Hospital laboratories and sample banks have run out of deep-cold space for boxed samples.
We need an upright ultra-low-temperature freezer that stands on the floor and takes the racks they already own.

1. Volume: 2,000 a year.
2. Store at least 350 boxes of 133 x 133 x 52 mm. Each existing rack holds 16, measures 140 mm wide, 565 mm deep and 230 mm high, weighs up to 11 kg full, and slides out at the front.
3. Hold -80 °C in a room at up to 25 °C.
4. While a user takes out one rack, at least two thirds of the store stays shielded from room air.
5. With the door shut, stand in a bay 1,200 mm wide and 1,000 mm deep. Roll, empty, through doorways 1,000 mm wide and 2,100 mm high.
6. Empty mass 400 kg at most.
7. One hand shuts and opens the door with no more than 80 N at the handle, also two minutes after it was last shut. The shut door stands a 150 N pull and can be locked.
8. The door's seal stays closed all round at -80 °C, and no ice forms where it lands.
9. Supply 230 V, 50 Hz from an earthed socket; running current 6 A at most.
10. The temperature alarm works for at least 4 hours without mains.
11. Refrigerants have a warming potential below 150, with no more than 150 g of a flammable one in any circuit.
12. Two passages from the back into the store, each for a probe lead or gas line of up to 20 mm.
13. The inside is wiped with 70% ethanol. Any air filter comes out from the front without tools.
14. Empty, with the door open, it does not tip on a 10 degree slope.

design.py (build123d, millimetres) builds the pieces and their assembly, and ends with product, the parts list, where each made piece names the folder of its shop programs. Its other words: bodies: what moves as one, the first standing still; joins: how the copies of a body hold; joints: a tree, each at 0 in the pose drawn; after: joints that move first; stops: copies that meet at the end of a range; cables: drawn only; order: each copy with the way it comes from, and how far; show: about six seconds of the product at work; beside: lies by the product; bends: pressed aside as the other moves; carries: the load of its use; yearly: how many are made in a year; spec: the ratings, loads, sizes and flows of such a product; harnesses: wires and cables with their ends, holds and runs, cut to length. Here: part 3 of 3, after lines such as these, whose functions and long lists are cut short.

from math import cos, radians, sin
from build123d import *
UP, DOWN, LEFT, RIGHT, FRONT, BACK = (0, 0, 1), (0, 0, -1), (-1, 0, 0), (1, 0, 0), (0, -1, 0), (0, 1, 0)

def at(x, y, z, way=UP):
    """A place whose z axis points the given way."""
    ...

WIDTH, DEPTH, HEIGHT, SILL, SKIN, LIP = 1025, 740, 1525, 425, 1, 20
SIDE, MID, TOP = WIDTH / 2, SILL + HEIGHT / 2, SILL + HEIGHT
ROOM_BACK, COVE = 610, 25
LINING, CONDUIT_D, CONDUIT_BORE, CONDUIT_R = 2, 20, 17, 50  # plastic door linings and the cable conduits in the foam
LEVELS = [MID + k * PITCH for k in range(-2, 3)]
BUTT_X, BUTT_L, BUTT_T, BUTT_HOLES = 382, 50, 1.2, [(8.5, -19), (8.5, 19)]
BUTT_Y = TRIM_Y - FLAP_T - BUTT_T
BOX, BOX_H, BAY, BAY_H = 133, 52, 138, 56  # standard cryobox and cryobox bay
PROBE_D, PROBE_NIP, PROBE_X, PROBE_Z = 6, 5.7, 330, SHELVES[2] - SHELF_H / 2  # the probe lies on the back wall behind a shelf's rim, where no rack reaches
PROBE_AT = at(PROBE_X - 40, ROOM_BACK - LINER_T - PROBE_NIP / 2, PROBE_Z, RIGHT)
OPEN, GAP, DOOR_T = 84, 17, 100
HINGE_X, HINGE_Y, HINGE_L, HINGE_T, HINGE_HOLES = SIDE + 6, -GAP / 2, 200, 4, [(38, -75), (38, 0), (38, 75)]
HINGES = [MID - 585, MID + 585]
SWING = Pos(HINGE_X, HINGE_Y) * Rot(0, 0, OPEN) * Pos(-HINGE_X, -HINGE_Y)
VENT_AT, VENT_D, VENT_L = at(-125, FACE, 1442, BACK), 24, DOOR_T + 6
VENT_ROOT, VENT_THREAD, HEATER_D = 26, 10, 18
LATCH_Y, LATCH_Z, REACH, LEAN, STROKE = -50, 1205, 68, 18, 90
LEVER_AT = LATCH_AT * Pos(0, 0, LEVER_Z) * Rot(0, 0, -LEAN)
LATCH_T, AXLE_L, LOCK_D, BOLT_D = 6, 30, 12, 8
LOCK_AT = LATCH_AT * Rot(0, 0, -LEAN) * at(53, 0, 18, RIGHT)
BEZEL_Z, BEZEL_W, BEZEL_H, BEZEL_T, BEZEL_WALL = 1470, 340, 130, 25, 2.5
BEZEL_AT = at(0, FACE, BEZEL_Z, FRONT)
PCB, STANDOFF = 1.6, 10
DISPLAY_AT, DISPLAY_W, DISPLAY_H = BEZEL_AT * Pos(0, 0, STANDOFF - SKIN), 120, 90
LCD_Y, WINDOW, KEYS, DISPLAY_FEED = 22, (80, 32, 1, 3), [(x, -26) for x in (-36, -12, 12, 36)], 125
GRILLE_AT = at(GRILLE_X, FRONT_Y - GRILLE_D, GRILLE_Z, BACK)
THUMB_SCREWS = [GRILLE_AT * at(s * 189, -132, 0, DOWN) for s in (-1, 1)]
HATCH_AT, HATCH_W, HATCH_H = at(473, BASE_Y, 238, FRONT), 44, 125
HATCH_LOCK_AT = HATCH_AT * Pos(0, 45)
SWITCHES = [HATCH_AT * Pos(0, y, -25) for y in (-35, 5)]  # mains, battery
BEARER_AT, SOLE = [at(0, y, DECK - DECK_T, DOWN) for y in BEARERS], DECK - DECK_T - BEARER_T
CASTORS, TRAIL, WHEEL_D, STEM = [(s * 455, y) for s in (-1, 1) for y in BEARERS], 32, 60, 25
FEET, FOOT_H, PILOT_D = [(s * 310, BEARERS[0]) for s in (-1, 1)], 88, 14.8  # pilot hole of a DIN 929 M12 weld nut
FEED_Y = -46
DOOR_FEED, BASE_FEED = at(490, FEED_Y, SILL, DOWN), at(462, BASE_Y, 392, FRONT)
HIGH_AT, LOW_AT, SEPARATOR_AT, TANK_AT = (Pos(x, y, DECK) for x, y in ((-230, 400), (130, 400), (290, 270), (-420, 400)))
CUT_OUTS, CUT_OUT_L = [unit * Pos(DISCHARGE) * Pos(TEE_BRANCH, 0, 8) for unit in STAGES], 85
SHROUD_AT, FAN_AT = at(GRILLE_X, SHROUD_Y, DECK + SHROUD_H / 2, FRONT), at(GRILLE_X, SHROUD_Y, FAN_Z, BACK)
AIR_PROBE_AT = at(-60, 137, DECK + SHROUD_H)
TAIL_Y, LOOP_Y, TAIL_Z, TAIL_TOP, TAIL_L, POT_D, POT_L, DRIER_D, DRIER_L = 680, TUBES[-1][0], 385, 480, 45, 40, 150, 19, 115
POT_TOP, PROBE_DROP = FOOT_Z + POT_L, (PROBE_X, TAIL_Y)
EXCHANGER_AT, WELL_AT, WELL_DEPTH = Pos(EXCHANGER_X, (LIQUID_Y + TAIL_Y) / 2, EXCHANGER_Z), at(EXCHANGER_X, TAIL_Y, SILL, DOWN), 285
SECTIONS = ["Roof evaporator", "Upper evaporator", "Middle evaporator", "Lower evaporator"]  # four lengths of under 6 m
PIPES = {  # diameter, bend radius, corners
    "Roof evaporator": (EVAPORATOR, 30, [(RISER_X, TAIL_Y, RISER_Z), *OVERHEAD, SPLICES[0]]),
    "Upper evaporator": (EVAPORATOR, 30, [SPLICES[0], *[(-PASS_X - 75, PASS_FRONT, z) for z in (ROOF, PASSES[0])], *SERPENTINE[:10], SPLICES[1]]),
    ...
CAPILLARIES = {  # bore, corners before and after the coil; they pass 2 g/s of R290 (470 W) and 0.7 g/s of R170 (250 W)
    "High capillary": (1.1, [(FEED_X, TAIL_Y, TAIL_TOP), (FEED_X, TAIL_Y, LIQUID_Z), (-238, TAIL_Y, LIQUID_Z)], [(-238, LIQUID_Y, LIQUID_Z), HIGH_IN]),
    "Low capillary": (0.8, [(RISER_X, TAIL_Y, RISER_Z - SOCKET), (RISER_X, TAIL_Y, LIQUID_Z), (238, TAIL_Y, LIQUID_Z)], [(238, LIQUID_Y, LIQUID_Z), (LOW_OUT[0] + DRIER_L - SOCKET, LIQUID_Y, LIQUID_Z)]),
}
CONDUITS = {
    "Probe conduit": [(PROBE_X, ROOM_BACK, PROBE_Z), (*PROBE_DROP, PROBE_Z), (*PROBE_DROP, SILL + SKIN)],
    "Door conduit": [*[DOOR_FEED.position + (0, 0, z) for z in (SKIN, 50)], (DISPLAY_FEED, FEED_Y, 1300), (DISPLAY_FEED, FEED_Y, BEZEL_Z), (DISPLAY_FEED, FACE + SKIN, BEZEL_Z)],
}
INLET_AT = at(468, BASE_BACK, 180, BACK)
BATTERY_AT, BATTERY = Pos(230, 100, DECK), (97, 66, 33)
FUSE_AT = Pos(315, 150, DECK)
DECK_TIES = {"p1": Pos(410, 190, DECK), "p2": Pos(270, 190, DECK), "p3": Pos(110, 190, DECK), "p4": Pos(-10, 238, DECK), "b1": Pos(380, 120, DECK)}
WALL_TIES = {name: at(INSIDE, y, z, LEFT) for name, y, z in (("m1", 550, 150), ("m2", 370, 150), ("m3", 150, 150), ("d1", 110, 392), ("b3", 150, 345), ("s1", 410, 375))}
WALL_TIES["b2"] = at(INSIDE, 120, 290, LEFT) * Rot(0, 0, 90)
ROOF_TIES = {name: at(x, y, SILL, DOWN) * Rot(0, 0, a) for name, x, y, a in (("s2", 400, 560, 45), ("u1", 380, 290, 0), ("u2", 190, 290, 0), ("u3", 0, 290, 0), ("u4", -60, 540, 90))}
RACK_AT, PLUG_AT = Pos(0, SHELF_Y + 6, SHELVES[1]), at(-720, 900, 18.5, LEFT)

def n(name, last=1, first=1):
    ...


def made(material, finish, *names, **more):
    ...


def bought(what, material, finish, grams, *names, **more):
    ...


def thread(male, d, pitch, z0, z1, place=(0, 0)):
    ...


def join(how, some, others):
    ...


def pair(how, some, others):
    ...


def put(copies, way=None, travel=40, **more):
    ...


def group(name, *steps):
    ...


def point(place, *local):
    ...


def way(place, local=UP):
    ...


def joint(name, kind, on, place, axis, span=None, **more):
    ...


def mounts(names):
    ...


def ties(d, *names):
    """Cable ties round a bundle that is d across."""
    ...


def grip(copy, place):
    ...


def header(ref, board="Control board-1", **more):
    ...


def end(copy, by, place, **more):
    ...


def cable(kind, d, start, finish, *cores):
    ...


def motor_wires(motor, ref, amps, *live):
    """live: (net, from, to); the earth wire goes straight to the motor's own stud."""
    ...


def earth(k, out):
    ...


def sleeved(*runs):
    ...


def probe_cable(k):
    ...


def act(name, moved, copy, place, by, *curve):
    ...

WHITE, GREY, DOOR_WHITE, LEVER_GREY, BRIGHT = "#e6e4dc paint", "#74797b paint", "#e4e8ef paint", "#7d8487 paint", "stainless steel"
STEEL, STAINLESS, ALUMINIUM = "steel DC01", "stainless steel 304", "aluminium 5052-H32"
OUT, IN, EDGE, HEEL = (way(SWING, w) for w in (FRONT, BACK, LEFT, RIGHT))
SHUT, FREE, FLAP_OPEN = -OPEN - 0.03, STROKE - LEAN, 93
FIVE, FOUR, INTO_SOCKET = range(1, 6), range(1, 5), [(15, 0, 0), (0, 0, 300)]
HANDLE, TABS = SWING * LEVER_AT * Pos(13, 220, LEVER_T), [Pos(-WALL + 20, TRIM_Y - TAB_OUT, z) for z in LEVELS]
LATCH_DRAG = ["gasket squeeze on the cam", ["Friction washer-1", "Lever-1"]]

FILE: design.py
SHELL_SIDES, SHELL_ENDS = ["Shell left-1", "Shell right-1"], ["Shell top-1", "Shell bottom-1"]
FRAME, GASKET, RIM = ["Frame left-1", "Frame right-1", *n("Frame rail", 2)], n("Gasket upright", 2) + n("Gasket rail", 2), n("Rim upright", 2) + n("Rim rail", 2)
CONDENSER = [copy for bend in zip(n("Hairpin", 12), n("Return bend", 12)) for copy in bend][:-1]
# Each stage in the order of flow; they are evacuated and charged (140 g of R290, 80 g of R170) through the access valves
HIGH_STAGE = ["High compressor-1", "Tee-1", "High discharge-1", *CONDENSER, "Liquid line-1", "Tail-1", "Frame loop-1", "Tail-2", "High drier-1", "Feed line-1", "Tail-3", "Reducer-1",
              "High capillary-1", "Exchanger-1", "Vapour line-1", "High accumulator-1", "Tail-5", "Coupling-1", "Suction line-1", "High compressor-1", "Access valve-1"]
LOW_STAGE = ["Expansion tank-1", "Tank line-1", "Low compressor-1", "Tee-2", "Low discharge-1", "Oil separator-1", "Interstage line-1", "Tail-4", "Gas riser-1", "Exchanger-1",
             "Low drier-1", "Low capillary-1", "Reducer-2", *[copy for k, name in zip(FOUR, SECTIONS) for copy in (f"Nipple-{k}", f"{name}-1")],
             "Low accumulator-1", "Tail-6", "Coupling-2", "Suction line-2", "Low compressor-1", "Access valve-2"]

product = {
    "name": "Upright ULT freezer, 570 L",
    "yearly": 2000,
    "pieces": {
        **made(STEEL, WHITE, "Shell left", "Shell right", "Shell top", "Shell bottom", "Shell back", "Door pan"),
        **made("ABS", "#e6e4dc plastic", "Door panel"),
        **made("PVC", "#e6e4dc plastic", "Rim upright", "Rim rail"),
        **made("mild steel S235", GREY, "Bearer"),
        **made(STEEL, GREY, "Deck", "Left flank", "Right flank", "Front panel", "Rear panel", "Grille", "Switch bracket", "Hatch", "Hatch guide"),
        **made("galvanised steel DX51D", "zinc steel", "Shroud", "Battery strap"),
        **made("mild steel S235", "zinc steel", "Hinge anchor", "Hinge bar", "Striker anchor", "Latch anchor"),
        **made("stainless steel 304L", BRIGHT, "Liner", "Liner end"),
        **made(STAINLESS, BRIGHT, "Shelf", "Shelf rib", "Shelf rail", "Drip strip", "Striker plate", "Striker pin"),
        **made(STAINLESS, BRIGHT, "Probe guard", flexible=True),
        **made("phosphor bronze", "nickel", "Roller"),
        **made("stainless spring steel 301", BRIGHT, "Spring clip", flexible=True),
        **made(ALUMINIUM, DOOR_WHITE, "Inner door"),
        **made(ALUMINIUM, "aluminium", "Inner door pan"),
        **made("aluminium 1050-H14", "aluminium", "Fin pack"),
        **made("aluminium 6063-T6", "aluminium", "Vent tube"),
        **made("aluminium A380", LEVER_GREY, "Lever", "Latch base"),
        **made("copper", "copper", *PIPES, *CAPILLARIES, "Nipple"),
        **made("PVC", "#ecebe5 plastic", "Frame left", "Frame right", "Frame rail", "Port sleeve", "Probe well", *CONDUITS),
        **made("PC", "white plastic", "Vent sleeve"),
        **made("ABS", "#7d8487 plastic", "Bezel", "Lever cap"),
        **made("PC", "clear", "Window"),
        **made("FR4", "green plastic", "Control board", "Display board"),
        **made("silicone", "#e6dfd0 plastic", "Gasket upright", "Gasket rail", "Bung"),
        **made("foam", "#e3d49a plastic", "Cabinet foam", "Door foam", "Inner door core"),  # rigid polyurethane
        **made("foam", "black rubber", "Filter", "Port plug"),
        **{name: {"bought": what, "finish": "zinc steel"} for name, what in {
            "Flank screw": "ISO7380 M6x12", "Deck screw": "ISO7380 M5x10", "Hinge screw": "ISO10642 M6x16", "Cap screw": "ISO4762 M6x16", "Striker screw": "ISO7380 M6x16"}.items()},
        **{name: {"bought": what} for name, what in {
            "Board screw": "ISO7045 M3x6", "Compressor bolt": "ISO4017 M6x30", "Bolt": "ISO4017 M6x12", "Tapping screw": "TAPPING 4.2x13", "Panel screw": "TAPPING 4.8x13", "Butt screw": "TAPPING 2.9x9.5", "Butt rivet": "RIVET 3x2.4",
            "Castor nut": "ISO4032 M12", "Foot nut": "ISO4032 M12", "Probe nut": "ISO4032 M6", "Earth stud": "STUD M4x12", "Cabinet nut": "CLINCH M6",
            "Standoff": "STANDOFF M3x10", "Friction washer": "NYLON M12", "Rocker switch": "SWITCH rocker", "Cam screw": "ISO7045 M3x6"}.items()},
        **bought("swivel castor 60 mm, 200 kg, M12 stem", "steel", "zinc steel", 200, "Castor", threads=thread(True, 12, 1.75, SOLE, SOLE + STEM)),
        **bought("swivel castor 60 mm, 200 kg, M12 stem", "steel", "zinc steel", 150, "Castor fork"),
        **bought("swivel castor 60 mm, 200 kg, M12 stem", "PA6", "black plastic", 90, "Castor wheel"),
        **bought("hexagon weld nut DIN 929 M12", "mild steel S235", "steel", 14, "Weld nut", threads=thread(False, 12, 1.75, -1.8, 10)),
        **bought("levelling foot M12, pad 60 mm", "steel", "blackened steel", 150, "Foot", threads=thread(True, 12, 1.75, 27, FOOT_H)),
        **bought("snap-in quarter-turn thumb screw with detents", "PA6", "black plastic", 2, "Thumb screw bush", "Thumb screw"),
        **bought("shoulder screw ISO 7379 12x30, M10", "steel", "blackened steel", 50, "Axle", threads=thread(True, 10, 1.5, 0, -16)),
        **bought("ball stud 8 mm, M4x8, stainless", STAINLESS, BRIGHT, 4, "Ball stud", threads=thread(True, 4, 0.7, 0, -8)),
        **bought("nut M4 with captive toothed lock washer, stainless", STAINLESS, BRIGHT, 1, "Earth nut", "Stud nut", threads=thread(False, 4, 0.7, 0, 4)),
        **bought("wave spring washer 12.3x18x0.3, free height 2.2", "spring steel", "blackened steel", 0.4, "Wave washer"),
        **bought("wrapped plain bush 12x14x12", "bronze", "bronze", 4, "Bush"),
        **bought("keyed push lock M12x1, 8 mm bolt, 7 mm throw", "brass", "chrome", 10, "Lock", threads=thread(True, LOCK_D, 1, 0, -13)),
        **bought("keyed push lock M12x1, 8 mm bolt, 7 mm throw", "steel", "chrome", 8, "Lock bolt"),
        **bought("cam lock M12x1", "zinc", "chrome", 8, "Hatch lock", threads=thread(True, 12, 1, 0, -8)),
        **bought("cam lock M12x1", "zinc", "chrome", 5, "Hatch barrel", threads=thread(False, 3, 0.5, -10, -2)),
        **bought("panel nut M12x1", "brass", "nickel", 1.4, "Hatch nut", threads=thread(False, 12, 1, 0, 3)),
        **bought("cranked lock cam 16 mm, 5 mm square", "steel", "zinc steel", 4, "Hatch cam"),
        **bought("heavy butt hinge 200x104x4, stainless", STAINLESS, BRIGHT, 370, "Door hinge", "Door hinge flap"),
        **bought("cranked butt hinge 50x28x1.2, stainless", STAINLESS, BRIGHT, 9, "Butt hinge", "Butt flap"),
        **bought("hermetic compressor R290 230 V 450 W with grommets, start relay and overload cut-out", "steel", "black paint", 14000, "High compressor"),
        **bought("hermetic compressor R170 230 V 450 W with grommets, start relay and overload cut-out", "steel", "black paint", 14000, "Low compressor"),
        **bought("brazed-plate heat exchanger 600 W with sensor pocket", STAINLESS, BRIGHT, 1400, "Exchanger"),
        **bought("charging valve 1/4 in with copper tail and sealing cap", "copper", "copper", 25, "Access valve"),
        **bought("sealed high-pressure cut-out switch, opens at 25 bar, 250 V 6 A, copper tail", "copper", "brass", 45, "Pressure switch"),
        **bought("copper street tee 1/4 in", "copper", "copper", 12, "Tee"),
        **bought("closed-cell pipe insulation 8x13, slit, self-sealing", "foam", "black rubber", 25, "Suction sleeve"),
        **bought("oil separator 0.6 L", "steel", "black paint", 1200, "Oil separator"),
        **bought("expansion tank 4.5 L", "steel", "black paint", 3200, "Expansion tank"),
        **bought("filter-drier 15 g, 1/4 in", "copper", "copper", 50, "High drier"),
        **bought("filter-drier 15 g, 1/4 in to capillary", "copper", "copper", 50, "Low drier"),
        **bought("suction accumulator 40 mm with standpipe, 8 mm sockets", "copper", "copper", 160, "High accumulator"),
        **bought("suction accumulator 40 mm with standpipe, 9.5 and 8 mm sockets", "copper", "copper", 160, "Low accumulator"),
        **bought("copper coupling 8 mm", "copper", "copper", 4, "Coupling"),
        **bought("copper reducer 8 to 2 mm", "copper", "copper", 5, "Reducer"),
        **bought("axial fan 225x80 230 V 40 W with finger guard", "aluminium", "black paint", 900, "Fan", "Fan rotor"),
        **bought("vacuum insulation panel 1440x600x30", "fumed silica in film", "aluminium", 5000, "Long vacuum panel"),
        **bought("vacuum insulation panel 920x600x30", "fumed silica in film", "aluminium", 3200, "Short vacuum panel"),
        **bought("Pt100 cable probe 6x60", STAINLESS, BRIGHT, 10, "Chamber probe"),
        **bought("Pt100 screw-in probe M6, stem 4.5x285", STAINLESS, BRIGHT, 35, "Stage probe", threads=thread(True, 6, 1, 0, -10)),
        **bought("Pt100 screw-in probe M6x50", STAINLESS, BRIGHT, 15, "Air probe", threads=thread(True, 6, 1, 0, -10)),
        **bought("sleeve heater 12 V 2 W, self-regulating PTC", "polyimide", "#b5562a plastic", 8, "Vent heater"),
        **bought("porous copper wool plug 15x50, squeezed to 14", "copper", "#6b655c paint", 6, "Vent wool"),
        **bought("nylon lock nut M24x1.5", "PA6", "white plastic", 3, "Vent nut", threads=thread(False, VENT_D, 1.5, 0, 6)),
        **bought("nylon push-in plug 5 mm", "PA6", "#d5d2c6 plastic", 0.3, "Panel plug"),
        **bought("snap-in blanking plug 30 mm", "PA6", "white plastic", 2, "Fill cap"),
        **bought("grommet 8 mm for a 12 mm hole", "rubber", "black rubber", 1, "Pipe grommet"),
        **bought("strain-relief grommet 4.4 mm, 1 mm panel", "rubber", "black rubber", 1, "Cable grommet"),
        **bought("strain-relief grommet 4.4 mm, 2 mm panel", "rubber", "black rubber", 1, "Base grommet"),
        **bought("adhesive cable tie mount 20x20", "PA6", "white plastic", 1, "Tie mount"),
        **bought("snap-in mains inlet IEC C14 250 V with 10 A fuse", "PA6", "black plastic", 18, "Mains inlet"),
        **bought("earthed mains plug CEE 7/7", "PVC", "black plastic", 50, "Mains plug"),
        **bought("sealed lead-acid battery 6 V 2.8 Ah", "ABS", "dark grey plastic", 570, "Battery"),
        **bought("blade fuse holder with leads and 2 A fuse", "PA6", "black plastic", 10, "Battery fuse"),
        **bought("LCD module 16x2 with LED backlight 5 V 0.2 W", "glass", "#7fb6e6 plastic", 30, "LCD"),
        **bought("tactile key switch 12x12 with round cap, 2.5 N", "PA6", "dark grey plastic", 1, "Key switch", "Key"),
        **bought("side-access rack for 16 cryoboxes", STAINLESS, BRIGHT, 3000, "Rack", prop=True),
        **bought("cryobox 133x133x52", "PC", "#3f7fc4 plastic", 120, "Cryobox", prop=True),
    },
    "bodies": {
        "cabinet": ["Deck-1"],
        "door": ["Door pan-1", "Door panel-1", "Door foam-1", "Door conduit-1", "Fill cap-3", "Short vacuum panel-3", "Hinge bar-1", *n("Door hinge flap", 2), *n("Hinge screw", 12, 7),
                 *GASKET, *RIM, *n("Panel plug", 8), *n("Cable grommet", 3, 2), "Vent sleeve-1", "Vent nut-1", "Vent tube-1", "Vent heater-1", "Vent wool-1",
                 "Bezel-1", "Window-1", *n("Tapping screw", 19, 16), "Display board-1", *n("Standoff", 11, 7), *n("Board screw", 11, 7), "LCD-1", *n("Key switch", 4),
                 "Latch anchor-1", "Latch base-1", *n("Cap screw", 2), "Axle-1", "Friction washer-1", "Wave washer-1", "Lock-1"],
        "lever": ["Lever-1", "Bush-1", "Lever cap-1"], "lock": ["Lock bolt-1"],
        **{f"inner door {k}": [f"{name}-{k}" for name in ("Inner door", "Inner door pan", "Inner door core", "Ball stud", "Stud nut")]
           + n("Butt flap", 2 * k, 2 * k - 1) + n("Butt rivet", 4 * k, 4 * k - 3) for k in FIVE},
        **{f"key {k}": [f"Key-{k}"] for k in FOUR},
        **{f"thumb screw {k}": [f"Thumb screw-{k}"] for k in (1, 2)},
        "grille": ["Grille-1", "Filter-1", *n("Thumb screw bush", 2)], "hatch": ["Hatch-1", "Hatch guide-1", "Hatch lock-1", "Hatch nut-1"], "hatch cam": ["Hatch barrel-1", "Hatch cam-1", "Cam screw-1"],
        "fan": ["Fan rotor-1"], "rack": ["Rack-1", "Cryobox-1"],
        **{f"{name.lower()} {k}": [f"{name}-{k}"] for name, count in (("Castor fork", 4), ("Castor wheel", 4), ("Foot", 2), ("Foot nut", 2)) for k in FOUR[:count]},
    },
    "joins": [
        *join("weld", SHELL_SIDES, SHELL_ENDS),  # laser butt seams
        *join("weld", ["Liner-1"], n("Liner end", 2) + n("Shelf rail", 8) + n("Spring clip", 5) + ["Probe guard-1"]), *pair("weld", n("Shelf", 4), n("Shelf rib", 4)),  # seam and spot welds
        *join("weld", ["Deck-1"], n("Bearer", 2)),  # stitch welds along both heels
        ["Striker pin-1", "Striker plate-1", "weld"],  # pressed in, then TIG-welded from behind and dressed flush
        *join("weld", ["Bearer-1"], n("Weld nut", 2)), ["Right flank-1", "Switch bracket-1", "weld"], ["Hatch-1", "Hatch guide-1", "weld"],  # projection and spot welds
        *pair("solder", HIGH_STAGE, HIGH_STAGE[1:]), *pair("solder", LOW_STAGE, LOW_STAGE[1:]),  # torch-brazed under nitrogen
        *pair("solder", n("Tee", 2), n("Pressure switch", 2)), *join("solder", ["Oil return-1"], ["Oil separator-1", "Low compressor-1"]),
        *pair("solder", [f"{name}-1" for name in SECTIONS], ["Liner end-1"] + ["Liner-1"] * 3),
        *pair("crimp", n("Hairpin", 12), sorted(n("Fin pack", 3) * 4)), *join("crimp", n("Hairpin", 12), ["Shroud-1"]),  # the tubes are expanded into fins and tube sheets
        *pair("glue", n("Suction sleeve", 2), n("Suction line", 2)),
        ["Probe conduit-1", "Shell bottom-1", "glue"], *join("glue", ["Probe well-1"], ["Exchanger-1", "Cabinet nut-5"]),  # sealed against the foam
        *join("glue", n("Port sleeve", 2), ["Shell back-1"]), ["Chamber probe-1", "Probe guard-1", "clamp"],
        *pair("glue", FRAME, SHELL_SIDES + SHELL_ENDS),
        *pair("glue", FRAME, ["Liner-1", "Liner-1", *n("Liner end", 2)]),
        *pair("glue", n("Long vacuum panel", 3) + n("Short vacuum panel", 3), SHELL_SIDES + ["Shell back-1"] + SHELL_ENDS + ["Door pan-1"]),
        *join("glue", ["Shell right-1"], n("Hinge anchor", 2)), ["Shell left-1", "Striker anchor-1", "glue"],
        *join("overmould", ["Cabinet foam-1"], SHELL_SIDES + SHELL_ENDS + ["Shell back-1", "Liner-1", "Exchanger-1", *n("Port sleeve", 2)]),  # the foam bonds as it rises
        *join("overmould", ["Door foam-1"], ["Door pan-1", "Door panel-1"]),
        *join("glue", ["Door pan-1"], [*RIM, "Door conduit-1", "Latch anchor-1", "Hinge bar-1"]),  # the bar with structural acrylic, over its whole length
        *join("glue", ["Door panel-1"], RIM), *pair("snap", GASKET, RIM), *join("glue", GASKET[:2], GASKET[2:]),  # the gasket's mitres are vulcanised
        *pair("glue", n("Inner door core", 5) * 2, n("Inner door", 5) + n("Inner door pan", 5)),
        *join("glue", ["Vent heater-1"], ["Vent sleeve-1", "Vent tube-1"]), ["Window-1", "Bezel-1", "glue"],
        *join("glue", mounts(DECK_TIES), ["Deck-1"]), *join("glue", mounts(WALL_TIES), ["Right flank-1"]), *join("glue", mounts(ROOF_TIES), ["Shell bottom-1"]),
        *join("press", n("Cabinet nut", 5), ["Shell bottom-1"]),
        *join("press", n("Standoff", 6) + n("Earth stud", 4), ["Right flank-1"]), *join("press", n("Standoff", 11, 7), ["Door pan-1"]),
        *join("press", ["Bush-1", "Lever cap-1"], ["Lever-1"]), ["Striker pin-1", "Striker plate-1", "press"], ["Vent wool-1", "Vent tube-1", "press"],
        *pair("press", n("Bung", 4) + n("Port plug", 2), n("Port sleeve", 2) * 3), ["Filter-1", "Grille-1", "press"],
        *join("snap", n("Thumb screw bush", 2), ["Grille-1"]), *pair("snap", n("Fill cap", 3), ["Shell back-1", "Shell back-1", "Door pan-1"]),

        *join("snap", n("Panel plug", 8), ["Door panel-1"]), ["Mains inlet-1", "Right flank-1", "snap"], *join("snap", n("Rocker switch", 2), ["Switch bracket-1"]),
        *join("solder", ["Display board-1"], ["LCD-1", *n("Key switch", 4)]),
        *pair("rests", n("Shelf", 4) * 2, n("Shelf rail", 8)), ["Cryobox-1", "Rack-1", "rests"],
    ],
    "joints": [
        joint("door", "hinge", "cabinet", (HINGE_X, HINGE_Y, HINGES[0]), UP, (SHUT, 180 - OPEN), after={"lever": FREE}, holds_by="hand"),
        joint("lever", "hinge", "door", point(SWING * LEVER_AT), HEEL, (-LEAN, FREE), holds_by=["Friction washer-1", "Lever-1"]),
        joint("lock", "slide", "door", point(SWING * LOCK_AT), way(SWING * LOCK_AT, DOWN), (0, 7), after={"lever": -LEAN}, holds_by=["Lock-1", "Lock bolt-1"]),
        *[joint(f"inner door {k}", "hinge", "cabinet", (BUTT_X, BUTT_Y, z), UP, (0, FLAP_OPEN), holds_by=[f"Spring clip-{k}", f"Ball stud-{k}"]) for k, z in zip(FIVE, LEVELS)],
        *[joint(f"key {k}", "slide", "door", point(SWING * DISPLAY_AT, x, y, 6), IN, (0, 0.4)) for k, (x, y) in zip(FOUR, KEYS)],
        joint("grille", "slide", "cabinet", point(GRILLE_AT), FRONT, (0, 4), comes_out=True, after={"thumb screw 1": 90, "thumb screw 2": 90}),
        *[joint(f"thumb screw {k}", "hinge", "grille", point(place), FRONT, (0, 90), holds_by=[f"Thumb screw bush-{k}", f"Thumb screw-{k}"]) for k, place in zip(FOUR, THUMB_SCREWS)],
        joint("hatch", "slide", "cabinet", point(HATCH_AT), FRONT, (0, 14), comes_out=True, after={"hatch cam": 90}),
        joint("hatch cam", "hinge", "hatch", point(HATCH_LOCK_AT), FRONT, (0, 90), holds_by=["Hatch lock-1", "Hatch barrel-1"]),
        joint("fan", "hinge", "cabinet", point(FAN_AT, 0, 0, 40), BACK),
        *[joint(f"castor fork {k}", "hinge", "cabinet", (x, y, SOLE - 12), UP) for k, (x, y) in zip(FOUR, CASTORS)],
        *[joint(f"castor wheel {k}", "hinge", f"castor fork {k}", (x - TRAIL, y, WHEEL_D / 2), BACK) for k, (x, y) in zip(FOUR, CASTORS)],
        *[joint(f"foot {k}", "screw", "cabinet", (x, y, SOLE - 5), UP, (0, 1080), pitch=1.75, after={f"foot nut {k}": 1080}) for k, (x, y) in zip(FOUR, FEET)],
        *[joint(f"foot nut {k}", "screw", f"foot {k}", (x, y, SOLE - 15), DOWN, (0, 1080), pitch=1.75) for k, (x, y) in zip(FOUR, FEET)],
        joint("rack", "slide", "cabinet", point(RACK_AT), FRONT, (0, 1650), loose=True, after={"inner door 3": 90}),
    ],
    "stops": [{"joint": "lever", "at": a, "between": ["Lever-1", "Latch base-1"]} for a in (-LEAN, FREE)]
             + [{"joint": f"inner door {k}", "at": 0, "between": [f"Inner door-{k}", "Liner-1"]} for k in FIVE],
    "bends": [[f"Spring clip-{k}", f"Ball stud-{k}"] for k in FIVE] + list(zip(GASKET, FRAME)),
    "beside": ["Mains plug-1"],
    "order": [
        group("front bearer", put("Bearer-1"), put(n("Weld nut", 2), DOWN)),
        put("Deck-1"), put("@front bearer", DOWN), put("Bearer-2", DOWN), put(n("Foot nut", 2), DOWN), put(n("Foot", 2), DOWN),
        *[put([f"Castor-{k}", f"Castor fork-{k}", f"Castor wheel-{k}"], DOWN) for k in FOUR], put(n("Castor nut", 4), UP),
        group("condenser", put("Shroud-1"), put("Air probe-1", UP, 60), put("Probe nut-1", DOWN, 300), put(n("Fin pack", 3), FRONT, 150), put(n("Hairpin", 12), LEFT, 380), put(n("Return bend", 11), RIGHT)),
        put("@condenser", UP, 300), put(n("Deck screw", 5, 4), UP), put(["Fan-1", "Fan rotor-1"], UP, 300), put(n("Tapping screw", 4), BACK),
        put(["High compressor-1", "Low compressor-1", "Oil separator-1", "Expansion tank-1"], UP, 300), put(n("Compressor bolt", 8) + n("Bolt", 4), UP),
        *[put(copy, path=INTO_SOCKET) for copy in ("Tank line-1", "Oil return-1", n("Tee", 2), "Low discharge-1", "High discharge-1", n("Access valve", 2))], put(n("Pressure switch", 2), UP),
        group("hatch", put("Hatch-1"), put("Hatch guide-1", BACK), put(["Hatch lock-1", "Hatch barrel-1"], FRONT), put("Hatch nut-1", BACK)),
        group("right flank", put("Right flank-1"), put("Switch bracket-1", BACK), put(n("Standoff", 6) + n("Earth stud", 4), RIGHT), put(n("Earth nut", 4), LEFT),
              put(n("Rocker switch", 2) + ["Base grommet-1"], FRONT), put("Mains inlet-1", BACK), put(["Control board-1", *mounts(WALL_TIES)], LEFT, 100), put(n("Board screw", 6), LEFT),
              put("@hatch", FRONT), put("Hatch cam-1", path=[(0, 7, 0), (-90, 0, 0)]), put("Cam screw-1", BACK)),
        put("@right flank", RIGHT, 120), put("Left flank-1", LEFT, 120), put(n("Flank screw", 3), LEFT), put(n("Flank screw", 6, 4), RIGHT),
        put(["Battery-1", "Battery fuse-1", *mounts(DECK_TIES)], UP, 350), put("Battery strap-1", UP, 350), put(n("Deck screw", 8, 6), UP, 350),
        group("cold side", put("Exchanger-1"), put(["High capillary-1", "Vapour line-1"], LEFT, 15), put(["Low drier-1", "Gas riser-1"], RIGHT, 15),
              put("Low capillary-1", RIGHT, 15), put(["Reducer-1", "High accumulator-1"], DOWN), put("Reducer-2", UP), put("Nipple-1", UP)),
        group("evaporator", put("Middle evaporator-1"), put(n("Nipple", 4, 3), LEFT, 15), put(["Upper evaporator-1", "Lower evaporator-1"], LEFT, 15),
              put("Nipple-2", RIGHT, 15), put("Roof evaporator-1", RIGHT, 15)),
        group("liner", put("Liner-1"), put("Liner end-1", UP), put("Liner end-2", DOWN), put(n("Shelf rail", 8) + ["Probe guard-1"], FRONT, 620), put("@evaporator", BACK, 600),
              put("@cold side", DOWN, 15), put("Low accumulator-1", DOWN), put(n("Spring clip", 5), FRONT, 100),
              put("Frame left-1", LEFT), put("Frame right-1", RIGHT), put("Frame rail-1", UP), put("Frame rail-2", DOWN)),
        group("back", put("Shell back-1"), put("Long vacuum panel-3", FRONT)),
        group("cabinet", put("Shell bottom-1"), put("Shell left-1", LEFT), put("Shell right-1", RIGHT), put("Shell top-1", UP), put(n("Cabinet nut", 5), UP),
              put("Frame loop-1", FRONT, 80), put(n("Tail", 2), DOWN, 120),
              put(["Striker anchor-1", "Long vacuum panel-1"], RIGHT), put(n("Hinge anchor", 2) + ["Long vacuum panel-2"], LEFT),
              put("Short vacuum panel-1", DOWN), put("Short vacuum panel-2", UP),
              put("@liner", FRONT, 720), put(n("Tail", 6, 3), DOWN, 120), *[put(grommet, along=tail) for grommet, tail in zip(n("Pipe grommet", 6), n("Tail", 6))],
              put(n("Coupling", 2) + ["High drier-1"], RIGHT), put(["Probe conduit-1", "Probe well-1"], path=[(0, 20, 0), (0, 0, 25), (0, 120, 0)]),
              put("@back", BACK), put(n("Tapping screw", 12, 5), BACK), put(n("Port sleeve", 2), BACK, 140),
              put("Cabinet foam-1", BACK, DEPTH), put(n("Port plug", 2), BACK, 140), put(n("Fill cap", 2), BACK), put(n("Bung", 2), BACK), put(n("Bung", 4, 3), FRONT, 650),
              put("Chamber probe-1", path=[(0, 0, 20), (0, -650, 0)]), put(["Drip strip-1", "Cable grommet-1", *mounts(ROOF_TIES)], DOWN), put(n("Tapping screw", 15, 13), DOWN),
              put("Stage probe-1", DOWN, WELL_DEPTH + 10)),
        put("@cabinet", UP, 100), put(n("Bolt", 8, 5), DOWN, 15), put("Liquid line-1", path=[(15, 0, 0), (0, -100, 0)]), put("Feed line-1", path=[(15, 0, 0), (0, 0, -30), (0, 700, 0)]),
        put(["Interstage line-1", *n("Suction line", 2)], path=[(15, 0, 0), (0, 500, 0)]), put(n("Suction sleeve", 2), in_place="opened"),
        *[step for k in FOUR for step in (group(f"shelf {k}", put(f"Shelf-{k}"), put(f"Shelf rib-{k}", DOWN)), put(f"@shelf {k}", FRONT, 650))],
        group("rack", put("Rack-1"), put("Cryobox-1", LEFT, 150)), put("@rack", FRONT, 650),
        *[step for k in FIVE for step in (
            group(f"inner door {k}", put(f"Inner door pan-{k}"), put(f"Ball stud-{k}", BACK), put(f"Stud nut-{k}", FRONT), put(f"Inner door core-{k}", FRONT), put(f"Inner door-{k}", FRONT),
                  *[put([f"Butt hinge-{j}", f"Butt flap-{j}"], FRONT) for j in (2 * k - 1, 2 * k)], put(n("Butt rivet", 4 * k, 4 * k - 3), FRONT)),
            put(f"@inner door {k}", FRONT, 80))], put(n("Butt screw", 20), FRONT),
        group("striker", put("Striker plate-1"), put("Roller-1", LEFT), put("Striker pin-1", LEFT)), put("@striker", LEFT), put(n("Striker screw", 2), LEFT),
        group("vent", put("Vent tube-1"), put("Vent wool-1", IN, 60), put("Vent heater-1", OUT, 110)),
        group("display", put("Display board-1"), put("LCD-1", OUT), *[put([f"Key switch-{k}", f"Key-{k}"], OUT) for k in FOUR]),
        group("lever", put("Lever-1"), put("Bush-1", HEEL)),
        group("gasket", put(GASKET[0]), put(GASKET[2:], IN), put(GASKET[1], IN)),
        group("door", put("Door pan-1"), put(n("Standoff", 11, 7), IN), put(["Hinge bar-1", "Latch anchor-1", "Short vacuum panel-3"], IN, 120),
              put("Door conduit-1", IN, 120), put(RIM[:2], IN), put(RIM[2:], IN), put("Door panel-1", IN), put("Vent sleeve-1", OUT, 120), put("Vent nut-1", IN),
              put("Door foam-1", IN, 120), put("Fill cap-3", DOWN), put("Cable grommet-2", DOWN), put("Cable grommet-3", OUT),
              put(n("Panel plug", 8), IN), put("@gasket", IN), put("@vent", OUT, 120),
              put("@display", OUT), put(n("Board screw", 11, 7), OUT), put("Latch base-1", EDGE), put(n("Cap screw", 2), EDGE), put(["Lock-1", "Lock bolt-1"], way(SWING * LOCK_AT)),
              put("Friction washer-1", EDGE), put("@lever", EDGE), put("Wave washer-1", EDGE), put("Axle-1", EDGE, 70), put("Lever cap-1", EDGE),
              *[put([f"Door hinge-{k}", f"Door hinge flap-{k}"], HEEL) for k in (1, 2)], put(n("Hinge screw", 12, 7), HEEL, 18)),
        put("@door", RIGHT, 150), put(n("Hinge screw", 6), RIGHT, 18),
        group("bezel", put("Bezel-1"), put("Window-1", IN)), put("@bezel", OUT), put(n("Tapping screw", 19, 16), OUT),
        put("Front panel-1", path=[(0, -4, 0), (0, 0, -25), (0, -60, 0)]), put(n("Panel screw", 6) + n("Deck screw", 3), FRONT),
        put("Rear panel-1", BACK), put(n("Panel screw", 12, 7), BACK),
        group("grille", put("Grille-1"), put("Filter-1", BACK)), put("@grille", FRONT),
        *[put([f"Thumb screw bush-{k}", f"Thumb screw-{k}"], FRONT, turn={"at": point(place), "axis": FRONT, "angle": 90}) for k, place in zip(FOUR, THUMB_SCREWS)],
        put("Mains plug-1", UP),
    ],
    "harnesses": [
        {"name": "Mains", "after": "Left flank-1",
         "ends": {"inlet": end("Mains inlet-1", "spade 4.8", INLET_AT * at(0, 0, -24, DOWN), pitch=8), "earth": earth(1, BACK),
                  "switch": end("Rocker switch-1", "spade 4.8", SWITCHES[0] * at(0, 0, -17.1, DOWN), pitch=7), "J1": header("J1", keyed="coding pin")},
         "holds": ties(6, "m1", "m2") | ties(4.4, "m3"),
         "runs": [["inlet", 165, "m1", 185, (488, 460, 145), "m2", 230, "m3", 110, "switch"], ["earth", 115, (492, 600, 165), "m1"], ["m2", 135, "J1"]],
         "wires": [["LINE", "inlet.1", "switch.1", "1 mm2 brown 600 V", 4.6], ["L", "switch.2", "J1.1", "1 mm2 brown 600 V", 4.6], ["N", "inlet.3", "J1.2", "1 mm2 blue 600 V", 4.6],
                   ["PE", "inlet.2", "earth.1", "1 mm2 green-yellow 600 V"]]},
        {"name": "Motors", "after": "Battery strap-1",
         "ends": {**{ref: header(ref, keyed="coding pin") for ref in ("J2", "J3", "J4")}, "fan": end("Fan-1", "lead", FAN_AT * at(111, 0, 40, RIGHT)),
                  "high": end("High compressor-1", "lead", HIGH_AT * at(35, -125, 105, RIGHT)), "low": end("Low compressor-1", "lead", LOW_AT * at(35, -125, 105, RIGHT)),
                  **{f"{stage} cut-out": end(f"Pressure switch-{k}", "lead", CUT_OUTS[k - 1] * Pos(0, 0, CUT_OUT_L)) for k, stage in enumerate(("high", "low"), 1)},
                  **{f"{motor} earth": earth(k, LEFT) for k, motor in enumerate(("high", "fan", "low"), 2)}},
         "holds": ties(10, "p1", "p2") | ties(8.4, "p3", "p4"),
         "runs": [*sleeved(["J2", 165, "p1", 145, "p2", 165, "p3", 140, "p4", 225, "high"], ["J3", 170, "p1"], ["J4", 185, "p1"], ["p2", 185, "low"], ["p4", 180, "fan"],
                           ["p2", 320, "low cut-out"], ["p4", 305, "high cut-out"]), ["high earth", 120, "p1"], ["fan earth", 145, "p1"], ["low earth", 185, "p1"]],
         "wires": [*motor_wires("high", "J2", 2.2, ("HIGH", "J2.1", "high cut-out.1"), ("HIGH_RUN", "high cut-out.2", "high.1")), *motor_wires("fan", "J3", 0.2, ("HIGH", "J3.1", "fan.1")),
                   *motor_wires("low", "J4", 2.2, ("LOW", "J4.1", "low cut-out.1"), ("LOW_RUN", "low cut-out.2", "low.1"))]},
        {"name": "Battery", "after": "Battery strap-1",
         "ends": {"battery": end("Battery-1", "spade 4.8", BATTERY_AT * Pos(40, 0, BATTERY[2]) * Rot(0, 0, 90), pitch=40), "J8": header("J8", keyed="red housing"),
                  "switch": end("Rocker switch-2", "spade 4.8", SWITCHES[1] * at(0, 0, -17.1, DOWN), pitch=7), "fuse": end("Battery fuse-1", "lead", FUSE_AT * at(15, 0, 10, RIGHT))},
         "holds": ties(3, "b1", "b2", "b3"),
         "runs": [["battery", 140, "b1", 260, "b2", 75, "b3", 100, "J8"], ["switch", 90, "b2"], ["fuse", 75, "b1"]],
         "wires": [["CELL", "battery.1", "fuse.1", "AWG22 red", 0.3], ["CELL_FUSED", "fuse.2", "switch.1", "AWG22 red", 0.3],
                   ["BAT", "switch.2", "J8.1", "AWG22 red", 0.3], ["GND", "battery.2", "J8.2", "AWG22 black", 0.3]]},
        {"name": "Chamber probe", "after": "@cabinet",
         "ends": {"probe 1": end("Chamber probe-1", "lead", PROBE_AT), "J5": header("J5", fitted_in_place=True, keyed="blue housing")},
         "holds": {"floor": grip("Cable grommet-1", Pos(*PROBE_DROP, SILL)), **ties(4.2, "s1", "s2")},
         "runs": [["probe 1", 975, (PROBE_X - 8, ROOM_BACK - 3, PROBE_Z), (PROBE_X + 2, ROOM_BACK + 20, PROBE_Z), (PROBE_X, TAIL_Y - 15, PROBE_Z - 15), (*PROBE_DROP, PROBE_Z - CONDUIT_R),
                   (*PROBE_DROP, SILL + 60), "floor", 165, "s2", 200, "s1", 145, "J5"]], "cables": [probe_cable(1)]},
        {"name": "Stage probes", "after": "@cabinet",
         "ends": {**{f"probe {k}": end(copy, "lead", place * Pos(0, 0, 12)) for k, copy, place in ((2, "Stage probe-1", WELL_AT), (3, "Air probe-1", AIR_PROBE_AT))},
                  "J6": header("J6", keyed="yellow housing"), "J7": header("J7", keyed="white housing")},
         "holds": ties(7.2, "u1", "u2", "u3") | ties(4.2, "u4"),
         "runs": [["J6", 155, "u1", 200, "u2", 200, "u3", 295, "u4", 165, "probe 2"], ["J7", 155, "u1"], ["u3", 205, "probe 3"]], "cables": [probe_cable(2), probe_cable(3)]},
        {"name": "Door", "after": "Hinge screw-1",
         "ends": {"J9": header("J9", fitted_in_place=True), "display": header("J1", "Display board-1")},
         "holds": {"base": grip("Base grommet-1", BASE_FEED), "door": grip("Cable grommet-2", SWING * DOOR_FEED),
                   "face": grip("Cable grommet-3", SWING * BEZEL_AT * Pos(DISPLAY_FEED, 0)), **ties(4.2, "d1")},
         "runs": [["J9", 140, "d1", 110, "base", 185, (505, -45, 365), "door", 1245, *[point(SWING, *c) for c in CONDUITS["Door conduit"][1:3]], point(SWING, DISPLAY_FEED, FEED_Y, BEZEL_Z - CONDUIT_R), "face", 78, "display"]],
         "cables": [cable("5x0.14 flex cable black", 4.2, "J9", "display", ("+12V", "brown", 0.2), ("+5V", "red", 0.05), ("GND", "black", 0.25), ("SDA", "green", 0), ("SCL", "yellow", 0))]},
        {"name": "Vent heater", "after": "Board screw-7",
         "ends": {"J2": header("J2", "Display board-1"), "heater": end("Vent heater-1", "lead", SWING * VENT_AT * at(HEATER_D / 2, 0, -6, RIGHT))},
         "runs": [["J2", 60, "heater"]], "wires": [["+12V", "J2.1", "heater.1", "AWG24 red PTFE", 0.17], ["GND", "J2.2", "heater.2", "AWG24 black PTFE", 0.17]]},
        {"name": "Mains cord",
         "ends": {"inlet": end("Mains inlet-1", "C13", INLET_AT * Pos(0, -5.75, 3)), "plug": end("Mains plug-1", "mould", PLUG_AT * at(0, 0, 0, DOWN))},
         "runs": [["inlet", 1500, (440, 940, 20), (0, 1000, 4), (-480, 950, 4), "plug"]],
         "cables": [{"kind": "3x1.0 mains cord black", "d": 7, "from": "inlet", "to": "plug", "amps": 4.6}]},
    ],
    "show": [{"move": {"inner door 3": 90}, "seconds": 0.9}, {"move": {"rack": 240}, "seconds": 0.6}, {"move": {"rack": 0}, "seconds": 0.6},
             {"move": {"inner door 3": 0, "lever": FREE}, "seconds": 0.9}, {"move": {"door": SHUT}, "seconds": 1.3}, {"move": {"lever": -LEAN}, "seconds": 0.8},
             {"move": {"lock": 7}, "seconds": 0.3}, {"light": True, "seconds": 0.3}, {"move": {"fan": 216}, "seconds": 0.4, "steady": True}],
    "carries": [{"on": [shelf], "newtons": 640} for shelf in n("Shelf", 4)],
    "spec": {
        "size": [None, None, TOP], "grams": 330000, "volts": 230, "watts": 950, "range_c": [-86, 32], "meets": ["water", "ethanol"], "wetted": ["Liner-1", "Shelf-1"],
        "mates": [["Rack-1", "cryobox bay"]], "hot": {"Vent heater-1": 30}, "loads": [{"joint": "lever", "newtons": 150}],
        "flows": [{"of": "propane", "bar": 25, "in": PIPES["High discharge"][2][0], "out": PIPES["Liquid line"][2][-1], "bore": 4.5},
                  {"of": "ethane", "bar": 12, "in": PIPES["Roof evaporator"][2][0], "out": PIPES["Lower evaporator"][2][-1], "bore": 6}],
        "acts": [
            act("freezer latch open", "lever", "Lever-1", HANDLE, LATCH_DRAG, (-LEAN, 30), (-12, 45), (-8, 15), (12, 5), (FREE, 3)),
            act("door", "door", "Lever-1", HANDLE, ["suction", "grease"], (SHUT, 10), (SHUT + 0.5, 50), (SHUT + 2, 8), (0, 4)),
            *[act("inner door open", f"inner door {k}", f"Inner door-{k}", tab, [f"Spring clip-{k}"], (0, 6), (0.28, 18), (0.66, 0.3), (90, 0.3)) for k, tab in zip(FIVE, TABS)],
            act("drawer", "rack", "Rack-1", RACK_AT * Pos(0, -2 * BAY - 8, 111), [["Rack-1", "Shelf-2"]], (0, 12), (5, 9), (240, 9)),
            act("inner door close", "inner door 3", "Inner door-3", TABS[2], ["Spring clip-3"], (90, 0.3), (0.92, 0.3), (0.85, 13), (0.73, 20), (0.55, 14), (0.3, 0), (0, -1)),
            act("freezer latch close", "lever", "Lever-1", HANDLE, LATCH_DRAG, (FREE, 5), (26, 6), (12, 25), (-10, 50), (-LEAN, 10)),
            act("push lock", "lock", "Lock bolt-1", SWING * LOCK_AT * Pos(0, 0, 15), ["bought latch"], (0, 3), (6, 8), (7, 5)),
            act("key press", "key 1", "Key-1", SWING * DISPLAY_AT * Pos(*KEYS[0], PCB + 16.5), ["snap dome"], (0, 0), (0.2, 2.5), (0.3, 1.3), (0.4, 3)),
            act("grille screw", "thumb screw 1", "Thumb screw-1", THUMB_SCREWS[0] * Pos(0, 0, 5), ["bought latch"], (0, 40), (10, 150), (25, 40), (90, 40)),
        ],
    },
}
